**Background**

We supply drives to builders of small machines: dosing pumps, indexing tables and feeders. These customers need slow, exact rotation without a position sensor. Today they couple a motor to a separate reducer, which takes too much room. We want one compact unit, a geared stepper motor with its output in line with the motor. We expect to sell 20,000 a year.

**Goals**

- Turn a load of 6 N m at a few turns a minute.
- Steps of 0.05 degrees or finer at the output, and a whole number of steps to a turn.
- Lost motion at the output of 25 minutes of arc at most.
- Survive occasional shocks of 15 N m from the load.
- Carry 150 N sideways, 10 mm from the mounting face, and 80 N along the shaft.
- Works cost of 45 euros or less.

**Constraints**

- Room: 43 mm square and 90 mm long from the rear to the mounting face. The connector may stand out 8 mm on one side. Mass 650 g at most.
- The machine has a 3 mm plate with a 22 mm centring hole and four holes for M4 screws on a 31 mm pitch circle. Its pulleys have an 8 mm bore and a hub 15 mm long, held by a set screw.
- Motor and gearbox meet at the standard size 17 face (four M3 on a 31 mm square, 22 mm pilot, 5 mm shaft), so that each half can be developed on its own.
- The driver is two-phase and gives up to 1.5 A a phase. Its cable ends in a six-way plug of 2 mm pitch, pushed in from the side.
- Indoors, dry, some dust, 5 to 40 °C, in any position. No relubrication.
- We have the shops and suppliers usual for small drives: machining, gear cutting, heat treatment, pressing, forging, sintering, casting, plastics moulding, winding, electronics, welding, surface finishing, and catalogue parts of all kinds.

# The design

**Steps and torque: what the motor must give**

1. **A hybrid stepper.** With 50 rotor teeth and two phases it steps 360 / (4 × 50) = 1.8°, so 0.05° needs at least 36:1. A cheaper canned motor with 7.5° steps would need 150:1 and probably a third gear stage.

2. **Two planetary stages, 10 × 4 = 40:1.** That gives 8,000 steps a turn, 0.045° each.
   - A single stage needs a ring with 39 times the sun's teeth. With a 9-tooth sun that is 351 teeth in about 33 mm, or module 0.09.
   - Two equal 6:1 stages give 36:1, with nothing in hand on the step.
   - An offset spur train puts 15 N m on one mesh: 15,000 / 16 mm = 940 N. Three planets bring this down to 231 N a mesh.

   Both stages run in one 81-tooth ring of module 0.4, so one broach cuts it. The suns have 9 and 27 teeth (1 + 81/9 and 1 + 81/27), the planets 36 and 27. 81 + 9 and 81 + 27 both divide by three, so the planets stand evenly.

3. **A 17 mm stator stack.** At 90 % gear efficiency, and stepping against 0.707 of holding torque, 6 N m needs 6 / (40 × 0.9 × 0.707) = 0.236 N m of holding torque. I estimate 0.30 N m for 34 sheets of 0.5 mm. In proportion 13.4 mm would just do, but the efficiency and the torque are both estimates, so I keep the reserve. Each of the eight coils has 50 turns of 0.335 mm wire. A phase takes 1.33 A at 2.3 ohm, so the heat is 2 × 1.33² × 2.3 = 8.1 W.

**An air gap of 0.08 mm**

4. **The caps centre in the stator bore.** The rotor is 24.84 mm in a 25 mm bore. An M3 screw in a 3.4 mm hole can shift 0.2 mm, more than the whole gap, so the tie screws only clamp. Each cap has a 24.98 mm spigot, cut in one chucking with its bearing pocket. A wave washer behind the rear 5 × 16 × 5 bearing takes up the stack's tolerance.

5. **Two rotor packs with a magnet between.** Each pack has 12 sheets. Its index holes lie a quarter pitch off a tooth, so turning one pack over staggers the teeth by half a pitch. The shaft is stainless 303, because a magnetic one would short the magnet. All sheets are coated electrical steel M400-50A.

6. **Winding and plug.** Glass-filled nylon insulators line the slots from both ends and the coils are wound in place. A small board on two pegs of the rear insulator joins the coil ends to the side-entry header.

**Gears this small**

7. **The 9-tooth pinion** is shifted +0.5, clear of undercut, and the planets and ring −0.5. It ends in a sleeve pressed on the 5 mm shaft. Suns and planets are 16MnCr5, case-hardened.

8. **Planet pins are bought needle rollers**, hard and ground already, which serves the cost. At 15 N m a first pin carries 3,750 / (3 × 9) = 139 N, and its planet turns directly on it. A second pin carries 15,000 / (3 × 10.8) = 463 N, and there I pay for needle cages. The first carrier has no bearing. It floats on the teeth and so shares the load.

9. **The ring gear is the housing.** A separate housing would be one more part and would take wall from the ring. It is 42CrMo4 as tempered, about 30 HRC, which can still be broached. Hardening afterwards would risk distortion and add finishing cost. Four cone-point M3 screws at each end wedge into conical seats in the neighbours' spigots. The seats lie 0.05 mm nearer the shoulder, so the screws draw the joint shut. At 15 N m each one at the flange carries 15,000 / (17.75 × 4) = 211 N.

10. **A plate and an adapter join the halves.** The size 17 screws lie 21.9 mm from the axis, outside the 21 mm radius of the ring. So a plate is screwed to the motor first, and the adapter slips over its spigot and is held by four radial countersunk screws.

**An output shaft that must not tilt**

11. **Two 10 × 19 × 5 bearings, bonded and preloaded.** The next size, 21 mm outside, would leave 0.5 mm of wall in the 22 mm boss. Now it is 1.5 mm. The centres are 5.92 mm apart, so 150 N gives 150 × 18.5 / 5.92 = 469 N on the front bearing, against a static rating of about 0.8 kN.
    - With outer rings loose by 0.02 mm and an estimated 0.008 mm of play in the bearings, the shaft tilts 0.028 / 5.92 = 4.7 mrad. At the far edge of the second planets, 17.8 mm away, that is 0.084 mm. Their mesh with the ring has 0.042 / (2 tan 20°) = 0.058 mm of radial room and their needles 0.005 mm, so they would wedge.
    - Retaining compound therefore fills the 0.02 mm. The spacer between the inner rings is 0.08 mm thinner than the snap ring between the outer ones, which preloads the pair with an estimated 40 N.

12. **Shaft and second carrier are one piece** of 42CrMo4. The weakest section is the grinding relief, 6.9 mm across the flat. Taken as a 6.9 mm round, 15 N m gives 16 × 15,000 / (π × 6.9³) = 233 MPa in shear; tempered steel yields at about 0.58 × 750 = 435.

13. **Aluminium round the steel.** The flange is 6061-T6. In steel it would add 9.9 cm³ × 5.1 g = 50 g, half the mass in hand. Caps, plate and adapter are die-cast A380; 20,000 a year pays for the dies.

**Making**

- Castings: 1° draft outside, 2° in the cores; seats turned, holes cored or drilled, black paint with the fits masked.
- Sheets: progressive die, interlocked. Stator bore honed as a stack, rotor ground on its journals.
- Insulators: moulded. Board: etched, drilled and routed.
- Motor shaft: turned, knurled, ground.
- Ring: turned from tube, broached through, cross-drilled, tapped, blackened.
- Suns and planets: turned, hobbed, case-hardened; planet bores ground.
- Output shaft: turned, milled, reamed, induction-hardened, ground. First carrier (C45): turned, reamed.
- Flange: turned from bar, drilled, tapped. Thrust washers: stamped.
- Bought: bearings, needle cages, pins, magnet, header, wire, screws, spring rings, spring washers, spacer, shim.

**Assembly**

1. Insulate and wind the stator; stake the board and solder the coil ends.
2. Press the packs on the shaft with the magnet between; grind; fit the bearings. Press the pinion on while the shaft's rear end can stand on an anvil.
3. Close the motor with the tie screws, magnetise, screw on the plate.
4. Press the pins into both carriers and the second sun into the first. Choose the spacer by gauge. Bond shaft and bearings into the flange; fit shim and circlip; cure.
5. Fix the ring to the flange. Load the greased needle cages and second planets, washer, carrier, first planets and washer; fix the adapter.
6. Bring the motor into mesh and drive the radial screws.

**Check against the brief**

- 6 N m: 0.30 × 0.707 × 40 × 0.9 = 7.6 N m by sum, declared as 7. To be tested on a torque bench, also at speed: each turn a minute takes 133 steps a second, and the torque left then isn't shown.
- Step: met, 0.045° against 0.05°, 8,000 a turn.
- Lost motion: the teeth give 10.5′ in the second stage and 16′ / 4 in the first; planet bores add about 4′, so 19′. I expect about 22′ as made. To be tested.
- 15 N m: met by sum for the shaft in plain shear, 233 of 435 MPa. The relief's notch and the tooth roots must be worked out before release. Ring flank pressure is then an estimated 940 MPa, above the endurance limit of about 770, so this holds for occasional shocks only. At 7 N m it is about 640. Above about 0.30 × 40 / 0.9 = 13 N m the load turns the motor, and steps are lost. This stays open: the buyer must say whether a shock may cost the position. If not, the motor needs 15 × 0.9 / 40 = 0.34 N m, about 19 mm of stack.
- 150 N and 80 N: bearing load met by sum, as 0.6 × 469 + 0.5 × (80 + 40) = 341 N is less than the 469 N, and the rating about 800; tilt, an estimated 1 mrad, to be tested.
- Room: met, 42.3 of 43 mm square, 81 of 90 mm long, header 7.1 of 8 mm out. Mass: met, 550 of 650 g.
- Machine and pulley: met, 22 mm boss, four M4 on 31 mm, 8 mm shaft. Size 17 face: met in screws, pilot and shaft diameter, but missed in its purpose, that each half can be developed on its own. The shaft's flat is 17 mm long and starts level with the front of the 3 mm plate, so a 15 mm hub can stand up to 2 mm clear of it. A catalogue motor would not fit, though: this motor's shaft stands only 6.5 mm out of its face and gets its pinion before the motor is closed. Before release this shaft must be made long enough to carry the pinion's whole sleeve in front of the face, and the pinion must go on after the motor is closed, with the shaft's rear end propped through the hole in the rear cap so that the bearings don't take the press force. With 2 mm of pilot, 0.5 mm of clearance and 7.5 mm of seat the shaft must stand 10 mm out. The adapter then grows by 3.5 mm and the unit to 84.5 mm, which the 90 mm allow. The model still has the short shaft, with the pinion fitted before the motor is closed.
- Driver and plug: met, 1.33 of 1.5 A, six ways at 2 mm.
- 5 to 40 °C, any position, no relubrication: lifetime grease and shielded bearings, to be tested. The winding's heat at 40 °C has to be worked out against the wire's 130 °C (class B).
- Cost: not costed; pieces and assembly must be priced against the 45 euros before release. The shared ring, bought pins, plain first-stage bores, unhardened ring and castings serve it.

Weak spots, still open:
- The 8 mm shaft winds up. Over 17 mm, with its flat, it gives 80,000 × 342 / 17 = 1.6 million N mm/rad, about 0.47 N m a minute of arc, or 13′ at 6 N m. I must ask the buyer whether the 25′ include this. If so, 22 + 13 = 35′ misses them, and the shaft and the pulley's bore must grow and the backlash shrink.
- If all limits add up, the rotor may lie an estimated 0.07 mm off centre in its 0.08 mm gap. The shaft's bending under magnetic pull must be added, and the gap widened if they touch.
- There is no lip seal, which suits dry rooms only. Protection from dust isn't shown; if a dust test fails, the 6800s must be sealed ones and the 0.3 mm gaps round the header closed.
- Noise is unknown.

design.py (build123d, millimetres) builds the pieces and their assembly, and ends with product, the parts list, where each made piece names the folder of its shop programs. Its other words: bodies: what moves as one, the first standing still; joins: how the copies of a body hold; joints: a tree, each at 0 in the pose drawn; flexible: thin and springy; couples: gears, screws, belts and cables; cables: drawn only; order: each copy with the way it comes from, and how far; show: about six seconds of the product at work; set: formed after fitting; planet: wheels on a carrier; part_of: the larger machine; in_place: wound, tied or threaded where it sits; yearly: how many are made in a year; spec: the ratings, loads, sizes and flows of such a product; tolerances: datums, sizes and fits that matter, by piece. Part 1 of 2:

FILE: design.py
"""NEMA 17 hybrid stepper motor with a two-stage 40:1 planetary gearbox."""
from math import acos, cos, degrees, pi, radians, sin, sqrt, tan

from build123d import *


# Fits, on the diameter, and shop sizes
SLIP = 0.02  # spigots, H7/h6
PRESS = 0.02  # planet pins and pinion
KNURL = 0.08  # knurled seats
K5, H7 = 0.005, 0.01  # bearings: inner rings are tight on their journals, the motor's outer rings slide in their seats
BOND = 0.02  # for retaining compound round the output bearings' outer rings
G6 = 0.01  # ground bores of the planets
GLUE = 0.05  # under the magnet
DRAFT, CORE_DRAFT, CAST_R = 1, 2, 0.6  # die castings: draft outside and inside, and inside corners
DRILL_POINT = 118
EDGE, SMALL_EDGE = 0.3, 0.2  # chamfers
M3, M3_CLEAR, M3_END = 3, 3.4, 2.3
CROSS_HEAD, CROSS_EDGE, CROSS_SINK = 5.5, 0.3, 6.3  # ISO 7046 head and its countersink
CROSS_SUNK = (CROSS_SINK - CROSS_HEAD) / 2 - CROSS_EDGE
STRIP = 0.5  # laminations

# Motor frame: NEMA 17, four M3 on a 31 square round a 22 x 2 pilot
FRAME, FRAME_CORNER, FRAME_R = 42.3, 3.8, 1.5
BOLT_SQUARE, PILOT_D, PILOT_H = 31, 22, 2
REAR_L, FRONT_L, REAR_EDGE_R = 9, 8.5, 0.5
CAP_FLOOR, CAP_POCKET, CAP_HOLE = 1.5, 19.25, 9  # the pocket is an octagon, by its apothem
HUB_D, HUB_SPIGOT, HUB_RELIEF, HUB_MOUTH, SEAT_DEPTH = 25.6, 1.2, 0.25, 2.5, 7.5
WAVE_D, WAVE_HOLE, WAVE_T, WAVE_FREE, WAVE_FITTED = 15.6, 12.8, 0.2, 1.3, 0.7  # wave washer, 16 N
TIE_L = 30
LEDGE_X, LEDGE_W, LEDGE_T = 26, 16, 2.5
NOTCH_W, CHANNEL_X, CHANNEL_L, CHANNEL_W = 16.6, 24.4, 9.4, 12.8  # room for the header, its solder tails and the pegs' heads

# Stator
STATOR_CORNER, STATOR_R, STATOR_COUNT = 6.2, 3, 34
STACK = STATOR_COUNT * STRIP  # the die gauges the strip and counts sheets to this height within half a sheet, which the wave washer takes up
POLES, POLE_TEETH, POLE_W = 8, 6, 4
STATOR_BORE, SHOE, YOKE, SLOT_MOUTH = 25, 14, 19, 1.4  # shoe and yoke by their apothems
GAP_W, GAP_DEPTH = 0.95, 0.5  # between the teeth of stator and rotor
DIMPLE_D, DIMPLE_H, DIMPLE_GRID = 1.5, 0.2, (38, 23)  # interlocks
LINER, LINER_PLAY = 1.05, 0.03  # slot liners with their play: the thinnest wall that fills
LINER_L, LINER_DRAFT, BRIDGE_R, RIM_H = 8, 0.5, 0.4, 4.6
POST_D, PEG_D, PEG_HOLE, PEG_X, PEG_PITCH = 2.4, 1.4, 1.5, 19.2, 10
STAKE_D, STAKE_H = 2.4, 0.75  # heads of the pegs
WIRE_D, TURNS, COIL_END, NEEDLE = 0.335, 50, 3.2, 1.2  # copper fills 48% of a slot beside the winding needle's lane
AMPS, OHMS = 1.33, 2.3  # of a phase
HOLDING = 300  # N mm with both phases on; the motor steps against cos 45 of it

# Board and header: PH type for motors, 16 wide, six ways at 2 mm, its tails clipped after soldering
BOARD_END, BOARD_W, BOARD_T, BOARD_R, BOARD_LIFT = 28.2, 16, 1, 0.5, 0.2
BOARD_X, EAR_W, EAR_APOTHEM = 13.2, 20.6, 18.85
WAYS, WAY_PITCH, WAY_X, WAY_HOLE, CONTACT = 6, 2, 21.9, 0.75, 0.5
HEADER_L, HEADER_H, HEADER_WALL, SOCKET_W, SOCKET_DEPTH, WINDOW_W = 7.6, 5, 0.6, 13, 4.4, 8.4
PAD_X, PAD_PITCH, PAD_HOLE = 16.6, 2.2, 0.6  # for the coil ends

# Rotor: two toothed packs, half a tooth apart, with the magnet between them
ROTOR_TEETH, ROTOR_COUNT, AIR_GAP = 50, 12, 0.08
ROTOR_D, ROTOR_BORE, PACK = STATOR_BORE - 2 * AIR_GAP, 7.5, ROTOR_COUNT * STRIP
INDEX_D, INDEX_PCD, INDEX_ANGLE = 2, 16, 90 / ROTOR_TEETH  # index holes, a quarter pitch off a tooth
ROTOR_CLEAR = 0.75  # to the rear hub: the wave washer goes solid first
MAGNET_D, MAGNET_HOLE, MAGNET_T = 23, 9, 1.5
MOTOR_BEARING = (5, 16, 5)  # 625

# Motor plate and adapter
PLATE_T, PLATE_SPIGOT_D, PLATE_SPIGOT_H = 2, 32, 7  # spigot
ADAPTER_T, ADAPTER_HOLE, ADAPTER_RECESS = 7.5, 26, 7.2  # hole and recess
HEAD_POCKET_D, HEAD_POCKET_DEPTH, PLATE_SCREW_L, LOCK_T = 7.6, 5.5, 6, 0.5
CROSS_Z, CROSS_L = 4, 10  # countersunk screws

# Housing
RING_D, RING_L = 42, 31
SPIGOT_D, SPIGOT_L, SEAT_L = 35.5, 5, 5.1
SET_Z, SET_SUNK, SET_SINK = 2.6, 0.3, 3.3  # set screws
SET_L, SET_POINT, SET_PILOT, SET_PILOT_DEPTH = 4, 0.75, 1, 1.2  # ISO 4027 cone points, and the pilots of their seats
SET_DRAW = 0.05  # the seats lie nearer the shoulder than the screws, which so draw the joint shut
FLANGE_T, BOSS_D, BOSS_H = 6, 22, 2
MOUNT_PCD, MOUNT_D, MOUNT_SINK = 31, 4, 4.4  # four M4 for the machine
MOUNT_THREAD, MOUNT_DRILL, MOUNT_DEPTH = 6, 3.3, 7.5
OUTPUT_BEARING = (10, 19, 5)  # 6800
SHIELD_RECESS, SHIELD_WIRE = 0.3, 0.4
SNAP_D, SNAP_T, SNAP_W, SNAP_GROOVE_W = 19.6, 1, 1.5, 1.1  # ring between the bearings
PRELOAD = 0.04  # each inner ring stands so far in from its outer ring: no play, and about 40 N back to back
SPACER_T = SNAP_T - 2 * PRELOAD  # between the inner rings

# Output shaft
SHAFT_D, SHAFT_L, SHAFT_FLAT, SHAFT_CHAMFER, SHOULDER_H = 8, 20, 7, 0.6, 3
RELIEF_D, RELIEF_W = 7.8, 0.5  # for the grinding wheel, at the shoulder
END_SINK, END_THREAD, END_DRILL, END_DEPTH = 3.4, 6, 2.5, 8  # M3 centre hole, depths
CLIP_GROOVE_D, CLIP_GROOVE_W, CLIP_T = 9.6, 1.1, 1  # DIN 471
SHIM_D, SHIM_T = 13, 0.3
COLLAR_D, COLLAR_H, OUT_CARRIER_D, OUT_CARRIER_T = 12.5, 0.4, 31, 4.8

# Gears: the suns are shifted out, planets and ring in by as much
MODULE, PRESSURE_ANGLE, SHIFT = 0.4, 20, 0.5
BACKLASH = 0.012  # off the teeth of the planets and the floating second sun
FIXED_BACKLASH = 0.03  # off those of ring and pinion, which cannot float
RING_TEETH, RING_TIP_D, PLANETS = 81, 31.5, 3
SUN1, PLANET1, WIDTH1, PIN1 = 9, 36, 4.5, (3, 7.8)
SUN2, PLANET2, WIDTH2, PIN2 = 27, 27, 7, (4, 11.8)
CAGE_D, CAGE_L, NEEDLES, NEEDLE_L = 7, 6.7, 8, 4.8  # K 4 x 7 x 7 in each second planet
ORBIT1, ORBIT2 = MODULE * (SUN1 + PLANET1) / 2, MODULE * (SUN2 + PLANET2) / 2
RATIO1, RATIO2 = 1 + RING_TEETH / SUN1, 1 + RING_TEETH / SUN2
PINION_TIP_D, PINION_W = 4.62, 5  # topped, for a land of 0.47 module
SLEEVE_D, SLEEVE_L, SLEEVE_CONE, SLEEVE_DEPTH, PINION_SEAT, NECK_D = 7.5, 10.5, 1.2, 8, 7.5, 2.9
CARRIER_D, CARRIER_T, STUB_D, STUB_L = 28, 3.3, 9, 3
WASHER_D, WASHER_HOLE, WASHER_T, END_PLAY = 31, 12.6, 0.3, 0.1

# Heights above the rear face
Z_FRONT = REAR_L + STACK
Z_PLATE = Z_FRONT + FRONT_L
Z_ADAPTER = Z_PLATE + PLATE_T
Z_RING = Z_ADAPTER + ADAPTER_T
Z_FLANGE = Z_RING + RING_L
Z_FACE = Z_FLANGE + FLANGE_T
Z_BOARD = LEDGE_T + BOARD_LIFT
Z_BOARD_TOP = Z_BOARD + BOARD_T
Z_REAR_BEARING = REAR_L - SEAT_DEPTH + WAVE_FITTED
Z_FRONT_BEARING = Z_FRONT + SEAT_DEPTH - MOTOR_BEARING[2]
Z_MAGNET = REAR_L + HUB_SPIGOT + ROTOR_CLEAR + PACK
Z_PINION = Z_FRONT + SEAT_DEPTH  # its sleeve stops on the front bearing's inner ring
Z_PLANET1 = Z_RING + SPIGOT_L + WASHER_T + END_PLAY
Z_CARRIER = Z_PLANET1 + WIDTH1 + END_PLAY
Z_PLANET2 = Z_CARRIER + CARRIER_T + WASHER_T + END_PLAY
Z_BEARING = Z_FACE - 2 * OUTPUT_BEARING[2] - SNAP_T
Z_SPACER = Z_BEARING + OUTPUT_BEARING[2]
Z_SHIM = Z_SPACER + SPACER_T + OUTPUT_BEARING[2]
Z_SHAFT = Z_BEARING - COLLAR_H - OUT_CARRIER_T

# Lengths that follow from them
MOTOR_SHAFT_L = Z_PINION + PINION_SEAT - Z_REAR_BEARING
MOTOR_SHOULDERS = (MOTOR_BEARING[2], Z_FRONT_BEARING - Z_REAR_BEARING)
MAGNET_SEAT = Z_MAGNET - Z_REAR_BEARING  # where the magnet's collar starts on the motor shaft
PINION_L = Z_PLANET1 + WIDTH1 - Z_PINION
SUN_L = STUB_L + WASHER_T + WIDTH2
OUT_FACE = Z_FACE - Z_SHAFT  # where the flange's face lies on the output shaft
CLIP_GROOVE_Z = Z_SHIM - Z_SHAFT + SHIM_T + CLIP_T - CLIP_GROOVE_W
SNAP_Z = Z_SPACER - PRELOAD - Z_FLANGE
SET_SEAT_D = SET_POINT + 2 * (SET_L + SET_SUNK) - (RING_D - SPIGOT_D)  # the cone where it meets the spigot

UP = (Align.CENTER, Align.CENTER, Align.MIN)
DOWN = (Align.CENTER, Align.CENTER, Align.MAX)
FLIP = Rot(180, 0, 0)
BOLTS = GridLocations(BOLT_SQUARE, BOLT_SQUARE, 2, 2).locations
DIMPLES = GridLocations(*DIMPLE_GRID, 2, 2).locations
ROTOR_DIMPLES = PolarLocations(INDEX_PCD / 2, 4, 45).locations
INDEX_HOLES = PolarLocations(INDEX_PCD / 2, 2).locations
MOUNTS = PolarLocations(MOUNT_PCD / 2, 4, 45).locations
PEGS = [(PEG_X, -PEG_PITCH / 2), (PEG_X, PEG_PITCH / 2)]
WAY_PLACES = [(WAY_X, (i - (WAYS - 1) / 2) * WAY_PITCH) for i in range(WAYS)]
PAD_PLACES = [(PAD_X, (i - 1.5) * PAD_PITCH) for i in range(4)]


def polar(r, angle):
    return r * cos(radians(angle)), r * sin(radians(angle))


def radial(r, z):
    """Four places round the axis, each with its z pointing outward."""
    return [Rot(0, 0, a) * Pos(0, -r, z) * Rot(90, 0, 0) for a in range(0, 360, 90)]


def tip_d(teeth, shift):
    return MODULE * (teeth + 2 + 2 * shift)


def square(width, corner, r):
    with BuildSketch() as s:
        Rectangle(width, width)
        chamfer(s.vertices(), corner)
        fillet(s.vertices(), r)
    return s.sketch


def octagon(apothem, mode=Mode.ADD):
    RegularPolygon(apothem, POLES, major_radius=False, rotation=180 / POLES, mode=mode)


def drilled(d, depth):
    """A blind hole with the drill's point, down from z = 0."""
    with BuildPart() as p:
        with BuildSketch(Plane.XZ):
            Polygon((0, 0), (0, -depth - d / 2 / tan(radians(DRILL_POINT / 2))), (d / 2, -depth), (d / 2, 0), align=None)
        revolve(axis=Axis.Z)
    return p.part


def involute_teeth(teeth, shift, root_r, tip_r, thinning):
    """Outline of a spur gear with a tooth on +x."""
    base_r = MODULE * teeth / 2 * cos(radians(PRESSURE_ANGLE))
    thickness = MODULE * (pi / 2 + 2 * shift * tan(radians(PRESSURE_ANGLE))) - thinning

    def half_angle(r):
        a, b = radians(PRESSURE_ANGLE), acos(min(1, base_r / r))
        return degrees(thickness / (MODULE * teeth) + tan(a) - a - tan(b) + b)

    radii = [max(root_r, base_r) + (tip_r - max(root_r, base_r)) * t for t in (0, 0.4, 1)]
    foot, top = half_angle(root_r), half_angle(tip_r)
    with BuildLine() as tooth:
        for side in (-1, 1):
            ThreePointArc(*[polar(r, side * half_angle(r)) for r in radii])
            if root_r < base_r:
                Line(polar(root_r, side * foot), polar(base_r, side * foot))
        RadiusArc(polar(tip_r, -top), polar(tip_r, top), -tip_r)
        RadiusArc(polar(root_r, foot), polar(root_r, 360 / teeth - foot), -root_r)
    return Face(Wire([at * edge for at in PolarLocations(0, teeth) for edge in tooth.edges()]))


def spur(teeth, shift, width, thinning=BACKLASH, tip=None):
    """A gear on z = 0, with a lead-in at both ends of its teeth."""
    full = tip_d(teeth, shift)
    tip = tip or full
    with BuildPart() as p:
        Cylinder(tip / 2, width, align=UP)
        chamfer(p.edges().filter_by(GeomType.CIRCLE), SMALL_EDGE)
        extrude(involute_teeth(teeth, shift, full / 2 - 2.25 * MODULE, tip / 2, thinning), width, mode=Mode.INTERSECT)
    return p.part


def ring_spaces():
    """The ring's toothed bore, with one of its teeth on +x."""
    root_r = MODULE * (RING_TEETH / 2 + 1.25 - SHIFT)
    return involute_teeth(RING_TEETH, -SHIFT, RING_TIP_D / 2, root_r, -FIXED_BACKLASH).rotate(Axis.Z, 180 / RING_TEETH)


# ---- Motor ----

def cap(length):
    """What both caps share: the stator lies below z = 0, and the hub's spigot centres in its bore."""
    floor, seat = length - CAP_FLOOR, MOTOR_BEARING[1] + H7
    with BuildPart() as p:
        extrude(square(FRAME, FRAME_CORNER, FRAME_R), length, taper=DRAFT)
        with BuildSketch() as pocket:
            octagon(CAP_POCKET)
            fillet(pocket.vertices(), FRAME_R)
        extrude(amount=floor, taper=CORE_DRAFT, mode=Mode.SUBTRACT)
        with Locations((0, 0, HUB_RELIEF)):  # the hub's shoulder stands back, so that the rim seats on the stack
            Cone(HUB_D / 2, HUB_D / 2 + (floor - HUB_RELIEF) * tan(radians(CORE_DRAFT)), floor - HUB_RELIEF, align=UP)
            Cylinder((STATOR_BORE - SLIP) / 2, HUB_SPIGOT + HUB_RELIEF, align=DOWN)
        chamfer(p.faces().sort_by(Axis.Z)[0].edges(), SMALL_EDGE)
        fillet(p.edges().filter_by_position(Axis.Z, floor - 0.01, floor + 0.01).filter_by(Plane.XY), CAST_R)
        with Locations((0, 0, -HUB_SPIGOT)):
            Cylinder(seat / 2, SEAT_DEPTH + HUB_SPIGOT, align=UP, mode=Mode.SUBTRACT)
            Cone(seat / 2 + HUB_MOUTH, seat / 2, HUB_MOUTH, align=UP, mode=Mode.SUBTRACT)
    return p.part


def make_rear_cap():
    ledge_top, floor, sink = REAR_L - LEDGE_T, REAR_L - CAP_FLOOR, (CROSS_SINK - M3_CLEAR) / 2
    with BuildPart() as p:
        add(cap(REAR_L))
        with Locations((CAP_POCKET - 1, 0)):  # notch for the header
            Box(LEDGE_X - CAP_POCKET, NOTCH_W, ledge_top, align=(Align.MIN, Align.CENTER, Align.MIN), mode=Mode.SUBTRACT)
        with BuildSketch(Plane.XY.offset(ledge_top)):  # ledge under the board
            with Locations(((CAP_POCKET + LEDGE_X) / 2, 0)):
                RectangleRounded(LEDGE_X - CAP_POCKET, LEDGE_W, 1)
        extrude(amount=LEDGE_T, taper=DRAFT)
        fillet(p.faces().sort_by(Axis.Z)[-1].outer_wire().edges(), REAR_EDGE_R)
        with BuildSketch(Plane.XY.offset(ledge_top)):  # channel under the solder tails
            with Locations((CHANNEL_X - CHANNEL_L / 2, 0)):
                RectangleRounded(CHANNEL_L, CHANNEL_W, 1)
        extrude(amount=floor - ledge_top, mode=Mode.SUBTRACT)
        Hole(CAP_HOLE / 2)
        with Locations(BOLTS):  # cored holes and countersinks for the tie screws
            Cone(M3_CLEAR / 2 + 0.1, M3_CLEAR / 2, REAR_L - sink, align=UP, mode=Mode.SUBTRACT)
            with Locations((0, 0, REAR_L)):
                Cone(M3_CLEAR / 2, CROSS_SINK / 2, sink, align=DOWN, mode=Mode.SUBTRACT)
    return p.part


def make_front_cap():
    with BuildPart() as p:
        add(cap(FRONT_L))
        with Locations((0, 0, FRONT_L)):
            Cylinder((PILOT_D - SLIP) / 2, PILOT_H, align=UP)
        chamfer(p.faces().sort_by(Axis.Z)[-1].edges(), EDGE)
        Hole(CAP_HOLE / 2)
        with Locations(BOLTS):
            Hole(M3 / 2)
    return p.part


def slots(inset=0):
    """The eight winding slots, drawn in by inset all round."""
    with BuildSketch() as s:
        octagon(YOKE - inset)
        octagon(SHOE + inset, Mode.SUBTRACT)
        with PolarLocations(YOKE, POLES):
            Rectangle(YOKE, POLE_W + 2 * inset, mode=Mode.SUBTRACT)
    return s.sketch


def slot_mouths():
    with BuildSketch() as s:
        with PolarLocations(SHOE, POLES, 180 / POLES):
            Rectangle(6, SLOT_MOUTH)
    return s.sketch


def stator_outline():
    pitch = 360 / ROTOR_TEETH
    with BuildSketch() as s:
        add(square(FRAME, STATOR_CORNER, STATOR_R))
        add([slots(), slot_mouths()], mode=Mode.SUBTRACT)
        Circle(STATOR_BORE / 2, mode=Mode.SUBTRACT)
        with PolarLocations(0, POLES), PolarLocations(STATOR_BORE / 2, POLE_TEETH - 1, -2 * pitch, (POLE_TEETH - 1) * pitch):
            Rectangle(2 * GAP_DEPTH, GAP_W, mode=Mode.SUBTRACT)
        with Locations(BOLTS):
            Circle(M3_CLEAR / 2, mode=Mode.SUBTRACT)
    return s.sketch


def lamination(outline, dimples):
    """Half-sheared pegs lock into the pits of the next sheet."""
    with BuildPart() as p:
        extrude(outline, STRIP)
        with Locations(dimples):
            Cylinder((DIMPLE_D + PRESS) / 2, STRIP + DIMPLE_H, align=UP)
            Cylinder(DIMPLE_D / 2, DIMPLE_H, align=UP, mode=Mode.SUBTRACT)
    return p.part


def end_lamination(outline, dimples):
    """The last sheet of a pack is pierced for the pegs."""
    with BuildPart() as p:
        extrude(outline, STRIP)
        with Locations(dimples):
            Hole(DIMPLE_D / 2)
    return p.part


def make_stator_lamination():
    return lamination(stator_outline(), DIMPLES)


def make_end_lamination():
    return end_lamination(stator_outline(), DIMPLES)


def make_front_insulator():
    """Lies on the stack at z = 0; its liners reach down into the slots."""
    with BuildPart() as p:
        with BuildSketch():
            octagon(YOKE - LINER_PLAY)
            octagon(SHOE, Mode.SUBTRACT)
            add([slots(LINER), slot_mouths()], mode=Mode.SUBTRACT)
        extrude(amount=LINER)
        top = p.faces().sort_by(Axis.Z)[-1].edges()
        fillet([e for e in top if abs(e.length - (YOKE - SHOE - 2 * LINER)) < 0.01], BRIDGE_R)  # where the wire turns over the pole
        with BuildSketch(Plane.XY.offset(LINER)):  # rim and lips keep the wire on the poles
            octagon(YOKE - LINER_PLAY)
            octagon(YOKE - LINER, Mode.SUBTRACT)
            octagon(SHOE + LINER)
            octagon(SHOE, Mode.SUBTRACT)
            add(slot_mouths(), mode=Mode.SUBTRACT)
        extrude(amount=RIM_H - LINER, taper=LINER_DRAFT)
        with BuildSketch():
            add(slots(LINER_PLAY))
            add([slots(LINER), slot_mouths()], mode=Mode.SUBTRACT)
        extrude(amount=-LINER_L, taper=LINER_DRAFT)
    return p.part


def make_rear_insulator(head_d=STAKE_D):
    """Its pegs are hot-staked over the board; with head_d = PEG_D it is as moulded."""
    post_h = REAR_L - Z_BOARD_TOP
    with BuildPart() as p:
        add(make_front_insulator())
        with Locations(PEGS):
            Cone(POST_D / 2, POST_D / 2 - post_h * tan(radians(DRAFT)), post_h, align=UP)
            Cylinder(PEG_D / 2, post_h + BOARD_T, align=UP)
            with Locations((0, 0, post_h + BOARD_T)):
                Cylinder(head_d / 2, STAKE_H * (STAKE_D / head_d) ** 2, align=UP)
    return p.part


def make_coil():
    """Round the pole on +x, about the middle of the stack; its sides follow the needle's lanes."""
    height = STACK + 2 * LINER
    with BuildPart() as p:
        for x in (SHOE + LINER, YOKE - LINER):
            with BuildSketch(Plane.YZ.offset(x)):
                RectangleRounded(2 * x * tan(pi / POLES) - NEEDLE / cos(pi / POLES), height + 2 * COIL_END, COIL_END)
        loft()
        with BuildSketch(Plane.YZ):
            RectangleRounded(POLE_W + 2 * LINER, height, BRIDGE_R)
        extrude(amount=YOKE, mode=Mode.SUBTRACT)
    return p.part

def make_board():
    """It hangs on the pegs; the rear cap's ledge, hub and slanted walls stop it after a quarter of a millimetre."""
    slant = EAR_APOTHEM * sqrt(2)
    half = [(BOARD_END, BOARD_W / 2), (slant - BOARD_W / 2, BOARD_W / 2), (slant - EAR_W / 2, EAR_W / 2), (BOARD_X, EAR_W / 2)]
    with BuildPart() as p:
        with BuildSketch() as s:
            Polygon(*half, *[(x, -y) for x, y in reversed(half)], align=None)
            fillet(s.vertices(), BOARD_R)
            for places, d in ((PEGS, PEG_HOLE), (WAY_PLACES, WAY_HOLE), (PAD_PLACES, PAD_HOLE)):
                with Locations(places):
                    Circle(d / 2, mode=Mode.SUBTRACT)
        extrude(amount=BOARD_T)
    return p.part


def make_header_contact():
    """Stands in its hole at the origin, on the board's top face."""
    with BuildPart() as p:
        with Locations((0, 0, HEADER_H / 2)):
            Box(CONTACT, CONTACT, HEADER_H / 2 + BOARD_T + 0.4, align=DOWN)
            with Locations((-CONTACT / 2, 0)):
                Box(5.2, CONTACT, CONTACT, align=(Align.MIN, Align.CENTER, Align.MIN))
    return p.part


def make_header():
    mouth = (Align.MAX, Align.CENTER, Align.MIN)
    with BuildPart() as p:
        with Locations((BOARD_END, 0)):
            Box(HEADER_L, BOARD_W, HEADER_H, align=mouth)
        with Locations((BOARD_END, 0, HEADER_WALL)):
            Box(SOCKET_DEPTH, SOCKET_W, HEADER_H - 2 * HEADER_WALL, align=mouth, mode=Mode.SUBTRACT)
            Box(SOCKET_DEPTH, WINDOW_W, HEADER_H, align=mouth, mode=Mode.SUBTRACT)
        with Locations(WAY_PLACES):
            add(make_header_contact(), mode=Mode.SUBTRACT)
    return p.part


def rotor_outline():
    with BuildSketch() as s:
        Circle(ROTOR_D / 2)
        with PolarLocations(ROTOR_D / 2, ROTOR_TEETH, INDEX_ANGLE + 180 / ROTOR_TEETH):
            Rectangle(2 * GAP_DEPTH, GAP_W, mode=Mode.SUBTRACT)
        Circle(ROTOR_BORE / 2, mode=Mode.SUBTRACT)
        with Locations(INDEX_HOLES):
            Circle(INDEX_D / 2, mode=Mode.SUBTRACT)
    return s.sketch


def make_rotor_lamination():
    return lamination(rotor_outline(), ROTOR_DIMPLES)


def make_rotor_end_lamination():
    return end_lamination(rotor_outline(), ROTOR_DIMPLES)


def make_motor_shaft():
    """The front journal runs on as the pinion's seat; the collar centres the magnet and stops a pack from each end."""
    with BuildPart() as p:
        Cylinder((MOTOR_BEARING[0] + K5) / 2, MOTOR_SHAFT_L, align=UP)
        with Locations((0, 0, MOTOR_SHOULDERS[0])):  # knurled for the packs
            Cylinder((ROTOR_BORE + KNURL) / 2, MOTOR_SHOULDERS[1] - MOTOR_SHOULDERS[0], align=UP)
        chamfer([f.outer_wire().edge() for f in p.faces().filter_by(Plane.XY)], SMALL_EDGE)
        with Locations((0, 0, MAGNET_SEAT)):
            Cylinder((MAGNET_HOLE - GLUE) / 2, MAGNET_T, align=UP)
    return p.part


def make_wave_washer():
    """Three waves, pressed between the rear cap's floor and the bearing's outer ring."""
    outer, inner = WAVE_D / 2, WAVE_HOLE / 2
    wave = (WAVE_FITTED - WAVE_T) / 2

    def section(a):
        z = wave * (1 - cos(radians(3 * a)))
        return Wire.make_polygon([(*polar(r, a), z + dz) for r, dz in ((inner, 0), (outer, 0), (outer, WAVE_T), (inner, WAVE_T))])

    with BuildPart() as p:
        with PolarLocations(0, 3):
            add(Solid.make_loft([section(a) for a in range(0, 121, 10)]))
    return p.part


# ---- Gearbox ----

def make_motor_plate():
    with BuildPart() as p:
        extrude(square(FRAME, FRAME_CORNER, FRAME_R), PLATE_T, taper=DRAFT)
        Cylinder((PLATE_SPIGOT_D - SLIP) / 2, PLATE_T + PLATE_SPIGOT_H, align=UP)
        Hole(PILOT_D / 2)
        chamfer(p.faces().sort_by(Axis.Z)[0].inner_wires().edges() + p.faces().sort_by(Axis.Z)[-1].edges(), EDGE)
        with Locations(BOLTS):
            Hole(M3_CLEAR / 2)
        with Locations(radial(PLATE_SPIGOT_D / 2, PLATE_T + CROSS_Z)):
            Hole(M3 / 2, (PLATE_SPIGOT_D - PILOT_D) / 2 + 1)
    return p.part


def adapter_body():
    top = ADAPTER_T + SPIGOT_L
    with BuildPart() as p:
        extrude(square(FRAME, FRAME_CORNER, FRAME_R), ADAPTER_T, taper=DRAFT)
        Cylinder((SPIGOT_D - SLIP) / 2, top, align=UP)
        chamfer(p.faces().sort_by(Axis.Z)[-1].edges(), EDGE)
        Cylinder(PLATE_SPIGOT_D / 2, ADAPTER_RECESS, align=UP, mode=Mode.SUBTRACT)
        chamfer(p.faces().sort_by(Axis.Z)[0].inner_wires().edges(), EDGE)
        with BuildSketch(Plane.XY.offset(ADAPTER_RECESS)):
            Circle(ADAPTER_HOLE / 2)
        extrude(amount=top - ADAPTER_RECESS, taper=CORE_DRAFT, mode=Mode.SUBTRACT)
        with BuildSketch(), Locations(BOLTS):  # room for the heads of the plate's screws
            Circle(HEAD_POCKET_D / 2)
        extrude(amount=HEAD_POCKET_DEPTH, taper=CORE_DRAFT, mode=Mode.SUBTRACT)
        fillet(p.edges().filter_by_position(Axis.Z, HEAD_POCKET_DEPTH - 0.01, HEAD_POCKET_DEPTH + 0.01), CAST_R)
    return p.part


def set_screw_seat():
    """A 90 degree cone with its pilot, down from z = 0."""
    with BuildPart() as p:
        add(drilled(SET_PILOT, SET_PILOT_DEPTH))
        Cone(SET_PILOT / 2, SET_SEAT_D / 2, (SET_SEAT_D - SET_PILOT) / 2, align=DOWN)
    return p.part


def make_adapter():
    with BuildPart() as p:
        add(adapter_body())
        with Locations(radial(FRAME / 2, CROSS_Z)):
            CounterSinkHole(M3_CLEAR / 2, CROSS_SINK / 2, (FRAME - PLATE_SPIGOT_D) / 2 + 1, 90)
        with Locations(radial(SPIGOT_D / 2, ADAPTER_T + SET_Z - SET_DRAW)):
            add(set_screw_seat(), mode=Mode.SUBTRACT)
    return p.part


def make_ring_gear():
    with BuildPart() as p:
        Cylinder(RING_D / 2, RING_L, align=UP)
        with Locations((0, 0, 0), (0, 0, RING_L - SEAT_L)):
            Cylinder(SPIGOT_D / 2, SEAT_L, align=UP, mode=Mode.SUBTRACT)
        chamfer(p.edges().group_by(Axis.Z)[0] + p.edges().group_by(Axis.Z)[-1], EDGE)
        with Locations(radial(RING_D / 2, SET_Z) + radial(RING_D / 2, RING_L - SET_Z)):
            CounterSinkHole(M3 / 2, SET_SINK / 2, (RING_D - SPIGOT_D) / 2 + 1, 90)
        extrude(ring_spaces(), RING_L, mode=Mode.SUBTRACT)
    return p.part


def make_output_flange():
    with BuildPart() as p:
        Cylinder(RING_D / 2, FLANGE_T, align=UP)
        Cylinder((BOSS_D - SLIP) / 2, FLANGE_T + BOSS_H, align=UP)
        Cylinder((SPIGOT_D - SLIP) / 2, SPIGOT_L, align=DOWN)
        Hole((OUTPUT_BEARING[1] + BOND) / 2)
        faces = p.faces().filter_by(Plane.XY).sort_by(Axis.Z)
        chamfer(faces[0].edges() + faces[-1].edges() + faces[-2].outer_wire().edges(), EDGE)
        with Locations((0, 0, SNAP_Z)):
            Cylinder(SNAP_D / 2, SNAP_GROOVE_W, align=UP, mode=Mode.SUBTRACT)
        with Locations(Pos(0, 0, FLANGE_T)), Locations(MOUNTS):
            CounterSinkHole(MOUNT_D / 2, MOUNT_SINK / 2, MOUNT_THREAD, 90)
            add(drilled(MOUNT_DRILL, MOUNT_DEPTH), mode=Mode.SUBTRACT)
        with Locations(radial(SPIGOT_D / 2, SET_DRAW - SET_Z)):
            add(set_screw_seat(), mode=Mode.SUBTRACT)
    return p.part


def make_output_shaft():
    """One piece with the second carrier; the flat faces -y."""
    shoulder, tip, flat = OUT_FACE + SHOULDER_H, OUT_FACE + SHAFT_L, SHAFT_D / 2 - SHAFT_FLAT
    with BuildPart() as p:
        Cylinder(OUT_CARRIER_D / 2, OUT_CARRIER_T, align=UP)
        chamfer(p.edges().filter_by(GeomType.CIRCLE), EDGE)
        Cylinder(COLLAR_D / 2, OUT_CARRIER_T + COLLAR_H, align=UP)
        Cylinder((OUTPUT_BEARING[0] + K5) / 2, shoulder, align=UP)
        chamfer(p.faces().sort_by(Axis.Z)[-1].edges(), EDGE)
        Cylinder(SHAFT_D / 2, tip, align=UP)
        chamfer(p.faces().sort_by(Axis.Z)[-1].edges(), SHAFT_CHAMFER)
        for z, d, width in ((CLIP_GROOVE_Z, CLIP_GROOVE_D, CLIP_GROOVE_W), (shoulder, RELIEF_D, RELIEF_W)):
            with Locations((0, 0, z)):
                add(washer(COLLAR_D, d, width), mode=Mode.SUBTRACT)
        with BuildSketch(Plane.YZ):  # the flat, its end chamfered
            Polygon((-SHAFT_D, shoulder), (flat, shoulder), (flat, tip - EDGE), (flat + EDGE, tip), (-SHAFT_D, tip), align=None)
        extrude(amount=SHAFT_D, both=True, mode=Mode.SUBTRACT)
        with Locations((0, 0, tip)):
            CounterSinkHole(M3 / 2, END_SINK / 2, END_THREAD, 90)
            add(drilled(END_DRILL, END_DEPTH), mode=Mode.SUBTRACT)
        with PolarLocations(ORBIT2, PLANETS, -90):
            Hole((PIN2[0] - PRESS) / 2)
    return p.part


def make_pinion():
    """The first sun, on a sleeve that is pressed on by its cone; neck and cone let the hob run out."""
    with BuildPart() as p:
        Cylinder(SLEEVE_D / 2, SLEEVE_L, align=UP)
        chamfer(p.faces().sort_by(Axis.Z)[0].edges(), EDGE)
        chamfer(p.faces().sort_by(Axis.Z)[-1].edges(), SLEEVE_CONE)
        Cylinder(NECK_D / 2, PINION_L, align=UP)
        with Locations((0, 0, PINION_L - PINION_W)):
            add(spur(SUN1, SHIFT, PINION_W, FIXED_BACKLASH, PINION_TIP_D))
        with Locations(FLIP):
            add(drilled(MOTOR_BEARING[0] + K5 - PRESS, SLEEVE_DEPTH), mode=Mode.SUBTRACT)
        chamfer(p.faces().sort_by(Axis.Z)[0].inner_wires().edges(), SMALL_EDGE)
    return p.part


def planet(teeth, width, bore):
    with BuildPart() as p:
        add(spur(teeth, -SHIFT, width))
        Hole((bore + G6) / 2)
    return p.part


def make_first_planet():
    return planet(PLANET1, WIDTH1, PIN1[0])


def make_second_planet():
    return planet(PLANET2, WIDTH2, CAGE_D)


def make_carrier():
    with BuildPart() as p:
        Cylinder(CARRIER_D / 2, CARRIER_T, align=UP)
        chamfer(p.edges().filter_by(GeomType.CIRCLE), EDGE)
        Hole(STUB_D / 2)
        chamfer(p.faces().sort_by(Axis.Z)[-1].inner_wires().edges(), SMALL_EDGE)
        with PolarLocations(ORBIT1, PLANETS):
            Hole((PIN1[0] - PRESS) / 2)
    return p.part


def make_second_sun():
    with BuildPart() as p:
        Cylinder((STUB_D + KNURL) / 2, STUB_L, align=UP)  # knurled
        chamfer(p.faces().sort_by(Axis.Z)[0].edges(), SMALL_EDGE)
        with Locations((0, 0, STUB_L)):
            add(spur(SUN2, SHIFT, SUN_L - STUB_L))
    return p.part


def washer(outer, inner, t):
    with BuildPart() as p:
        Cylinder(outer / 2, t, align=UP)
        Hole(inner / 2)
    return p.part


def make_thrust_washer():
    return washer(WASHER_D, WASHER_HOLE, WASHER_T)


# ---- Standard parts ----

def bearing(bore, outside, width):
    """Inner ring, and outer ring with its shields, their split wires, and the row of balls as a torus."""
    land, shield = bore + 0.32 * (outside - bore), outside - 0.32 * (outside - bore)
    with BuildPart() as inner:
        add(washer(land, bore, width))
        chamfer(inner.edges().filter_by(GeomType.CIRCLE).sort_by(SortBy.RADIUS)[:2], EDGE)
        with Locations((0, 0, width / 2)):
            Torus(land / 2 + 0.6, 0.95, mode=Mode.SUBTRACT)
    with BuildPart() as outer:
        add(washer(outside, land + 0.1, width))
        chamfer(outer.edges().filter_by(GeomType.CIRCLE).sort_by(SortBy.RADIUS)[-2:], EDGE)
        with Locations((0, 0, 0), (0, 0, width)):
            Cylinder(shield / 2, 2 * SHIELD_RECESS, mode=Mode.SUBTRACT)
        with BuildSketch(Plane.XY.offset(width / 2)):
            Circle(shield / 2)
            Circle(shield / 2 - SHIELD_WIRE, mode=Mode.SUBTRACT)
            Rectangle(shield, SHIELD_WIRE, rotation=20, align=(Align.MIN, Align.CENTER), mode=Mode.SUBTRACT)
        extrude(amount=(width - SHIELD_RECESS) / 2, both=True)
        with Locations((0, 0, width / 2)):
            Torus(land / 2 + 0.6, 0.9)
    return inner.part, outer.part


def make_circlip():
    """DIN 471 for a 10 shaft, with its eyes toward -x."""
    with BuildPart() as p:
        with BuildSketch():
            with Locations((0.4, 0)):
                Circle(6.2)
            with PolarLocations(6.5, 2, 152, 112):
                RectangleRounded(3.2, 3.2, 1)
                Circle(0.75, mode=Mode.SUBTRACT)
            Circle(CLIP_GROOVE_D / 2, mode=Mode.SUBTRACT)
            Rectangle(SHAFT_D, 2.6, align=(Align.MAX, Align.CENTER), mode=Mode.SUBTRACT)
        extrude(amount=CLIP_T)
    return p.part


def make_snap_ring():
    with BuildPart() as p:
        add(washer(SNAP_D, SNAP_D - 2 * SNAP_W, SNAP_T))
        Box(SNAP_D, 4, SNAP_T, align=(Align.MIN, Align.CENTER, Align.MIN), mode=Mode.SUBTRACT)
    return p.part


def roller(d, length):
    with BuildPart() as p:
        Cylinder(d / 2, length, align=UP)
        chamfer(p.edges().filter_by(GeomType.CIRCLE), SMALL_EDGE)
    return p.part


def make_needle_cage():
    """About its middle."""
    d = (CAGE_D - PIN2[0]) / 2
    with BuildPart() as p:
        Cylinder(CAGE_D / 2 - SMALL_EDGE, CAGE_L)
        Hole(PIN2[0] / 2 + SMALL_EDGE)
        with PolarLocations((PIN2[0] + d) / 2, NEEDLES):
            Cylinder(d / 2, NEEDLE_L)
    return p.part


def shank(length, end=M3_END):
    with BuildPart() as p:
        Cylinder(M3 / 2, length, align=DOWN)
        chamfer(p.faces().sort_by(Axis.Z)[0].edges(), (M3 - end) / 2)
    return p.part


def cross_recess():
    with BuildPart() as p:
        with BuildSketch():
            Rectangle(3.2, 0.8)
            Rectangle(0.8, 3.2)
            RegularPolygon(1.2, 4)
        extrude(amount=-1.8)
        Cone(0.7, 1.7, 1.8, align=DOWN, mode=Mode.INTERSECT)
    return p.part


def cross_screw(length):
    """ISO 7046; the length includes the head."""
    with BuildPart() as p:
        add(shank(length))
        Cylinder(CROSS_HEAD / 2, CROSS_EDGE, align=DOWN)
        with Locations((0, 0, -CROSS_EDGE)):
            Cone(M3 / 2, CROSS_HEAD / 2, (CROSS_HEAD - M3) / 2, align=DOWN)
        add(cross_recess(), mode=Mode.SUBTRACT)
    return p.part


def make_plate_screw():
    with BuildPart() as p:
        Cylinder(2.75, M3, align=UP)
        add(shank(PLATE_SCREW_L))
        with BuildSketch(Plane.XY.offset(M3)):
            RegularPolygon(1.25, 6, major_radius=False)
        extrude(amount=-1.6, mode=Mode.SUBTRACT)
    return p.part


def make_set_screw():
    with BuildPart() as p:
        add(shank(SET_L, SET_POINT))
        chamfer(p.faces().sort_by(Axis.Z)[-1].edges(), SMALL_EDGE)
        with BuildSketch():
            RegularPolygon(0.75, 6, major_radius=False)
        extrude(amount=-2, mode=Mode.SUBTRACT)
    return p.part


# ---- Places ----

STAGE2 = -360 / RING_TEETH  # the second stage stands one ring tooth on
PLANET1_AT = [polar(ORBIT1, 360 * i / PLANETS) for i in range(PLANETS)]
PLANET2_AT = [polar(ORBIT2, 360 * i / PLANETS + STAGE2) for i in range(PLANETS)]
PACKS = [Pos(0, 0, Z_MAGNET - PACK), Pos(0, 0, Z_MAGNET + MAGNET_T + PACK) * FLIP]  # turning one over staggers the teeth
Z_COIL_END = REAR_L - LINER - COIL_END
R_COIL = (SHOE + YOKE) / 2

if __name__ == "__main__":
    stator_lamination, coil, contact = make_stator_lamination(), make_coil(), make_header_contact()
    rotor_lamination, rotor_end_lamination = make_rotor_lamination(), make_rotor_end_lamination()
    first_planet, second_planet, thrust_washer = make_first_planet(), make_second_planet(), make_thrust_washer()
    motor_inner, motor_outer = bearing(*MOTOR_BEARING)
    output_inner, output_outer = bearing(*OUTPUT_BEARING)
    motor_bearings = [Pos(0, 0, Z_REAR_BEARING), Pos(0, 0, Z_FRONT_BEARING)]
    set_screws = radial(RING_D / 2 - SET_SUNK, Z_FLANGE - SET_Z) + radial(RING_D / 2 - SET_SUNK, Z_RING + SET_Z)
    cross_screws = radial(FRAME / 2 - CROSS_SUNK, Z_ADAPTER + CROSS_Z)
    assembly = Compound(children=[
        Pos(0, 0, REAR_L) * FLIP * make_rear_cap(),  # Rear cap-1
        *[Pos(0, 0, REAR_L + i * STRIP) * stator_lamination for i in range(STATOR_COUNT - 1)],  # Stator lamination
        Pos(0, 0, Z_FRONT - STRIP) * make_end_lamination(),  # End lamination-1
        Pos(0, 0, Z_FRONT) * make_front_cap(),  # Front cap-1
        *[at * Pos(0, 0, CROSS_SUNK) * FLIP * cross_screw(TIE_L) for at in BOLTS],  # Tie screw
        Pos(0, 0, REAR_L) * FLIP * make_rear_insulator(),  # Rear insulator-1
        Pos(0, 0, Z_FRONT) * make_front_insulator(),  # Front insulator-1
        *[Pos(0, 0, REAR_L + STACK / 2) * Rot(0, 0, 360 * i / POLES) * coil for i in range(POLES)],  # Coil
        Pos(0, 0, Z_BOARD) * make_board(),  # Board-1
        Pos(0, 0, Z_BOARD_TOP) * make_header(),  # Header-1
        *[Pos(*at, Z_BOARD_TOP) * contact for at in WAY_PLACES],  # Header contact
        Pos(0, 0, Z_REAR_BEARING) * make_motor_shaft(),  # Motor shaft-1
        *[at * Pos(0, 0, i * STRIP) * rotor_lamination for at in PACKS for i in range(ROTOR_COUNT - 1)],  # Rotor lamination
        *[at * Pos(0, 0, PACK - STRIP) * rotor_end_lamination for at in PACKS],  # Rotor end lamination
        Pos(0, 0, Z_MAGNET) * washer(MAGNET_D, MAGNET_HOLE, MAGNET_T),  # Magnet-1
        *[at * motor_inner for at in motor_bearings],  # Motor bearing inner ring
        *[at * motor_outer for at in motor_bearings],  # Motor bearing outer ring

        Pos(0, 0, CAP_FLOOR) * make_wave_washer(),  # Wave washer-1
        Pos(0, 0, Z_PINION) * make_pinion(),  # Pinion-1
        Pos(0, 0, Z_PLATE) * make_motor_plate(),  # Motor plate-1
        *[at * Pos(0, 0, Z_ADAPTER) * washer(7, 3.2, LOCK_T) for at in BOLTS],  # Lock washer
        *[at * Pos(0, 0, Z_ADAPTER + LOCK_T) * make_plate_screw() for at in BOLTS],  # Plate screw
        Pos(0, 0, Z_ADAPTER) * make_adapter(),  # Adapter-1
        *[at * Rot(0, 0, 25) * cross_screw(CROSS_L) for at in cross_screws],  # Countersunk screw
        Pos(0, 0, Z_RING) * make_ring_gear(),  # Ring gear-1
        *[at * make_set_screw() for at in set_screws],  # Set screw
        *[Pos(0, 0, z) * thrust_washer for z in (Z_RING + SPIGOT_L, Z_CARRIER + CARRIER_T)],  # Thrust washer
        *[Pos(*at, Z_PLANET1) * Rot(0, 0, 180 / PLANET1) * first_planet for at in PLANET1_AT],  # First planet
        *[Pos(*at, Z_CARRIER + CARRIER_T - PIN1[1]) * roller(*PIN1) for at in PLANET1_AT],  # First pin
        Pos(0, 0, Z_CARRIER) * make_carrier(),  # Carrier-1
        Pos(0, 0, Z_CARRIER + CARRIER_T - STUB_L) * Rot(0, 0, STAGE2 + 180 / SUN2) * make_second_sun(),  # Second sun-1
        *[Pos(*at, Z_PLANET2) * Rot(0, 0, STAGE2 + 180 / PLANET2) * second_planet for at in PLANET2_AT],  # Second planet
        *[Pos(*at, Z_SHAFT + OUT_CARRIER_T - PIN2[1]) * roller(*PIN2) for at in PLANET2_AT],  # Second pin
        *[Pos(*at, Z_PLANET2 + WIDTH2 / 2) * make_needle_cage() for at in PLANET2_AT],  # Needle cage
        Pos(0, 0, Z_SHAFT) * Rot(0, 0, STAGE2 - 30) * make_output_shaft(),  # Output shaft-1
        Pos(0, 0, Z_FLANGE) * make_output_flange(),  # Output flange-1
        *[Pos(0, 0, z) * output_inner for z in (Z_BEARING, Z_SPACER + SPACER_T)],  # Output bearing inner ring
        *[Pos(0, 0, z) * output_outer for z in (Z_BEARING - PRELOAD, Z_SPACER + SPACER_T + PRELOAD)],  # Output bearing outer ring
        Pos(0, 0, Z_FLANGE + SNAP_Z) * make_snap_ring(),  # Snap ring-1
        Pos(0, 0, Z_SPACER) * washer(SHIM_D, OUTPUT_BEARING[0] + 0.1, SPACER_T),  # Spacer-1
        Pos(0, 0, Z_SHIM) * washer(SHIM_D, OUTPUT_BEARING[0] + 0.1, SHIM_T),  # Shim-1
        Pos(0, 0, Z_SHIM + SHIM_T) * make_circlip(),  # Circlip-1
    ])


def copies(name, count):
    return [f"{name}-{i + 1}" for i in range(count)]


def put(names, way=(0, 0, 1), travel=40):
    return {"put": names if isinstance(names, list) else [names], "from": way, "travel": travel}


def put_radially(names):
    return [put(name, (*polar(1, 90 * i - 90), 0), 15) for i, name in enumerate(names)]


def stacked(sheets, way=(0, 0, 1)):
    """The die locks each sheet into the one before."""
    return [{"put": sheets[:1]}, *[put(name, way, 5) for name in sheets[1:]]]


def hinge(name, on, at, z):
    return {"name": name, "type": "hinge", "on": on, "moves": name, "at": [*at, z], "axis": [0, 0, 1]}


def bought_cross_screw(length):
    return {"bought": f"ISO 7046 countersunk cross-head screw M3x{length}", "material": "stainless steel 304", "finish": "stainless steel",
            "threads": [{"male": True, "d": M3, "pitch": 0.5, "from": [0, 0, -2], "to": [0, 0, -length]}]}


def coil_end(pole, side):
    """Where a lead leaves a coil, on its rear end."""
    return 360 * pole / POLES + side * 6


def wire(*points):
    return {"d": WIRE_D, "finish": "copper", "through": [["frame", at, way] for at, way in points]}


def under_coils(pole, start, end):
    """Down out of the coil at one angle, and round toward the other in its phase's lane, inside the board's pads."""
    turn, lane = 1 if end > start else -1, R_COIL - 1.2 - pole % 2 * 0.8
    angles = [start + (end - start) * t for t in (0.15, 0.5, 0.85)]
    return [([*polar(R_COIL, start), Z_COIL_END], [0, 0, -1]), *[([*polar(lane, a), REAR_L - RIM_H - WIRE_D], [*polar(1, a + 90 * turn), 0]) for a in angles]]


def link(pole):
    start, end = coil_end(pole, 1), coil_end(pole + 2, -1)
    return wire(*under_coils(pole, start, end), ([*polar(R_COIL, end), Z_COIL_END], [0, 0, 1]))


def lead(pole, side, pad):
    start, (x, y) = coil_end(pole, side), PAD_PLACES[pad]
    run = under_coils(pole, start, degrees(y / x))
    return wire(*(run if pole else run[:1]), ([x, y, Z_BOARD_TOP], [0, 0, -1]))


BELOW = (0, 0, -1)
STATOR = [*copies("Stator lamination", STATOR_COUNT - 1), "End lamination-1"]
SHEETS, END_SHEETS = copies("Rotor lamination", 2 * (ROTOR_COUNT - 1)), copies("Rotor end lamination", 2)
REAR_PACK, FRONT_PACK = [*SHEETS[:ROTOR_COUNT - 1], END_SHEETS[0]], [*SHEETS[ROTOR_COUNT - 1:], END_SHEETS[1]]
ROTOR = REAR_PACK + FRONT_PACK
COILS, CONTACTS = copies("Coil", POLES), copies("Header contact", WAYS)
TIE_SCREWS, CROSS_SCREWS, SET_SCREWS = copies("Tie screw", 4), copies("Countersunk screw", 4), copies("Set screw", 8)
PLANETS1, PLANETS2 = copies("First planet", PLANETS), copies("Second planet", PLANETS)
PINS1, PINS2, CAGES = copies("First pin", PLANETS), copies("Second pin", PLANETS), copies("Needle cage", PLANETS)
MOTOR_INNER, MOTOR_OUTER = copies("Motor bearing inner ring", 2), copies("Motor bearing outer ring", 2)
OUTPUT_INNER, OUTPUT_OUTER = copies("Output bearing inner ring", 2), copies("Output bearing outer ring", 2)
HEADER = "PH 2.0 mm side-entry header, 6 ways, 2 A"
# The caps' spigots in the honed stator bore set the motor bearings in line; the tie screws only clamp
CAP_LIMITS = {"features": [{"at": [0, 0, -HUB_SPIGOT / 2], "d": STATOR_BORE - SLIP, "size": "js7", "position": 0.02}]}
BORE_LIMITS = {"features": [{"at": [0, 0, STRIP / 2], "d": STATOR_BORE, "size": "H6"}]}
ROTOR_LIMITS = {"features": [{"at": [0, 0, STRIP / 2], "d": ROTOR_D, "size": "h6", "position": 0.01}]}
# The output carrier lies outside the hardened zone, so its pin holes keep the reamer's size; the pins are of the gauges 0 to -0.004
PIN_LIMITS = {"features": [{"at": [*polar(ORBIT2, 360 * i / PLANETS - 90), OUT_CARRIER_T / 2], "size": [-0.005, 0.015]} for i in range(PLANETS)]}

product = {
    "name": "NEMA 17 stepper motor with 40:1 planetary gearbox",
    "yearly": 20000,
    "part_of": "positioning drive of a machine",
    "pieces": {
        "Rear cap": {"folder": "rear_cap", "material": "aluminium A380", "finish": "black paint"},
        "Front cap": {"folder": "front_cap", "material": "aluminium A380", "finish": "black paint"},
        # the laminations' strip comes with an insulating coat on both faces
        "Stator lamination": {"folder": "stator_lamination", "material": "electrical steel M400-50A", "finish": "blackened steel"},
        "End lamination": {"folder": "end_lamination", "material": "electrical steel M400-50A", "finish": "blackened steel"},
        "Rotor lamination": {"folder": "rotor_lamination", "material": "electrical steel M400-50A", "finish": "steel"},
        "Rotor end lamination": {"folder": "rotor_end_lamination", "material": "electrical steel M400-50A", "finish": "steel"},
        "Rear insulator": {"folder": "rear_insulator", "material": "PA6-GF30", "finish": "white plastic", "set": True},
        "Front insulator": {"folder": "front_insulator", "material": "PA6-GF30", "finish": "white plastic"},
        "Board": {"folder": "board", "material": "FR4", "finish": "green plastic"},
        "Motor shaft": {"folder": "motor_shaft", "material": "stainless steel 303", "finish": "stainless steel"},
        "Motor plate": {"folder": "motor_plate", "material": "aluminium A380", "finish": "black paint"},
        "Adapter": {"folder": "adapter", "material": "aluminium A380", "finish": "black paint"},
        # 42CrMo4 is bought quenched and tempered, to about 30 HRC
        "Ring gear": {"folder": "ring_gear", "material": "alloy steel 42CrMo4", "finish": "blackened steel"},
        "Output flange": {"folder": "output_flange", "material": "aluminium 6061-T6", "finish": "aluminium"},
        "Output shaft": {"folder": "output_shaft", "material": "alloy steel 42CrMo4", "finish": "steel"},
        "Pinion": {"folder": "pinion", "material": "case-hardening steel 16MnCr5", "finish": "steel"},
        "First planet": {"folder": "first_planet", "material": "case-hardening steel 16MnCr5", "finish": "steel"},
        "Second planet": {"folder": "second_planet", "material": "case-hardening steel 16MnCr5", "finish": "steel"},
        "Second sun": {"folder": "second_sun", "material": "case-hardening steel 16MnCr5", "finish": "steel"},
        "Carrier": {"folder": "carrier", "material": "steel C45", "finish": "steel"},
        "Thrust washer": {"folder": "thrust_washer", "material": "spring steel", "finish": "steel"},
        # only the wire is bought: the maker winds each coil on its pole
        "Coil": {"bought": f"enamelled copper wire {WIRE_D}, class B, {TURNS} turns", "material": "copper", "finish": "copper", "grams": 2.3},
        "Header": {"bought": HEADER, "material": "PA6", "finish": "#e8e6d8 plastic"},
        "Header contact": {"bought": HEADER, "material": "brass C260", "finish": "tin"},
        "Magnet": {"bought": f"NdFeB N35SH ring magnet {MAGNET_D} x {MAGNET_HOLE} x {MAGNET_T}, axial, unmagnetised", "finish": "nickel", "grams": 4},
        "Motor bearing inner ring": {"bought": "BEARING 625"},
        "Motor bearing outer ring": {"bought": "BEARING 625"},
        # the thin 6800s are ordered with C3 clearance, of which the journal takes about half; only the size is named
        "Output bearing inner ring": {"bought": "BEARING 6800"},
        "Output bearing outer ring": {"bought": "BEARING 6800"},
        "Wave washer": {"bought": f"wave spring washer for a 16 bearing, {WAVE_D} x {WAVE_HOLE} x {WAVE_T}, free height {WAVE_FREE}", "material": "spring steel", "finish": "blackened steel", "flexible": True},
        "Snap ring": {"bought": "snap ring for a 19 bore, 1 thick", "material": "spring steel", "finish": "blackened steel", "flexible": True},
        "Circlip": {"bought": "DIN 471 circlip 10 x 1", "material": "spring steel", "finish": "blackened steel", "flexible": True},
        # bearings and snap ring are gauged under the preload, and the spacer is chosen to suit in steps of 0.01
        "Spacer": {"bought": f"precision shim washer 10 x {SHIM_D} x {SPACER_T:.2f}", "material": "spring steel", "finish": "steel"},
        # its thickness is chosen from 0.2 to 0.4 at assembly, so that the circlip keeps the inner rings shut on the spacer
        "Shim": {"bought": f"shim washer 10 x {SHIM_D} x {SHIM_T}", "material": "spring steel", "finish": "steel"},
        "First pin": {"bought": f"ISO 3096 hardened and ground needle roller {PIN1[0]} x {PIN1[1]}", "material": "bearing steel 100Cr6", "finish": "steel"},
        "Second pin": {"bought": f"ISO 3096 hardened and ground needle roller {PIN2[0]} x {PIN2[1]}", "material": "bearing steel 100Cr6", "finish": "steel"},
        "Needle cage": {"bought": f"needle roller and cage assembly K {PIN2[0]} x {CAGE_D} x {WIDTH2} TN", "material": "bearing steel 100Cr6", "finish": "steel", "grams": 0.5},
        "Tie screw": bought_cross_screw(TIE_L),
        "Plate screw": {"bought": f"ISO4762 M3x{PLATE_SCREW_L}"},
        "Lock washer": {"bought": "DIN137 M3"},
        "Set screw": {"bought": f"ISO 4027 cone-point socket set screw M3x{SET_L}", "material": "alloy steel 42CrMo4", "finish": "blackened steel",
                      "threads": [{"male": True, "d": M3, "pitch": 0.5, "from": [0, 0, 0], "to": [0, 0, (M3 - SET_POINT) / 2 - SET_L]}]},
        "Countersunk screw": bought_cross_screw(CROSS_L),
    },
    "bodies": {
        "frame": ["Rear cap-1"],
        "rotor": ["Motor shaft-1", *ROTOR, "Magnet-1", *MOTOR_INNER, "Pinion-1"],
        # the thrust washers lie loose, and may turn with either neighbour
        "carrier": ["Carrier-1", *PINS1, "Second sun-1", "Thrust washer-2"],
        "output": ["Output shaft-1", *PINS2, *CAGES, *OUTPUT_INNER, "Spacer-1", "Shim-1", "Circlip-1"],
        **{name.lower(): [name] for name in PLANETS1 + PLANETS2},
    },
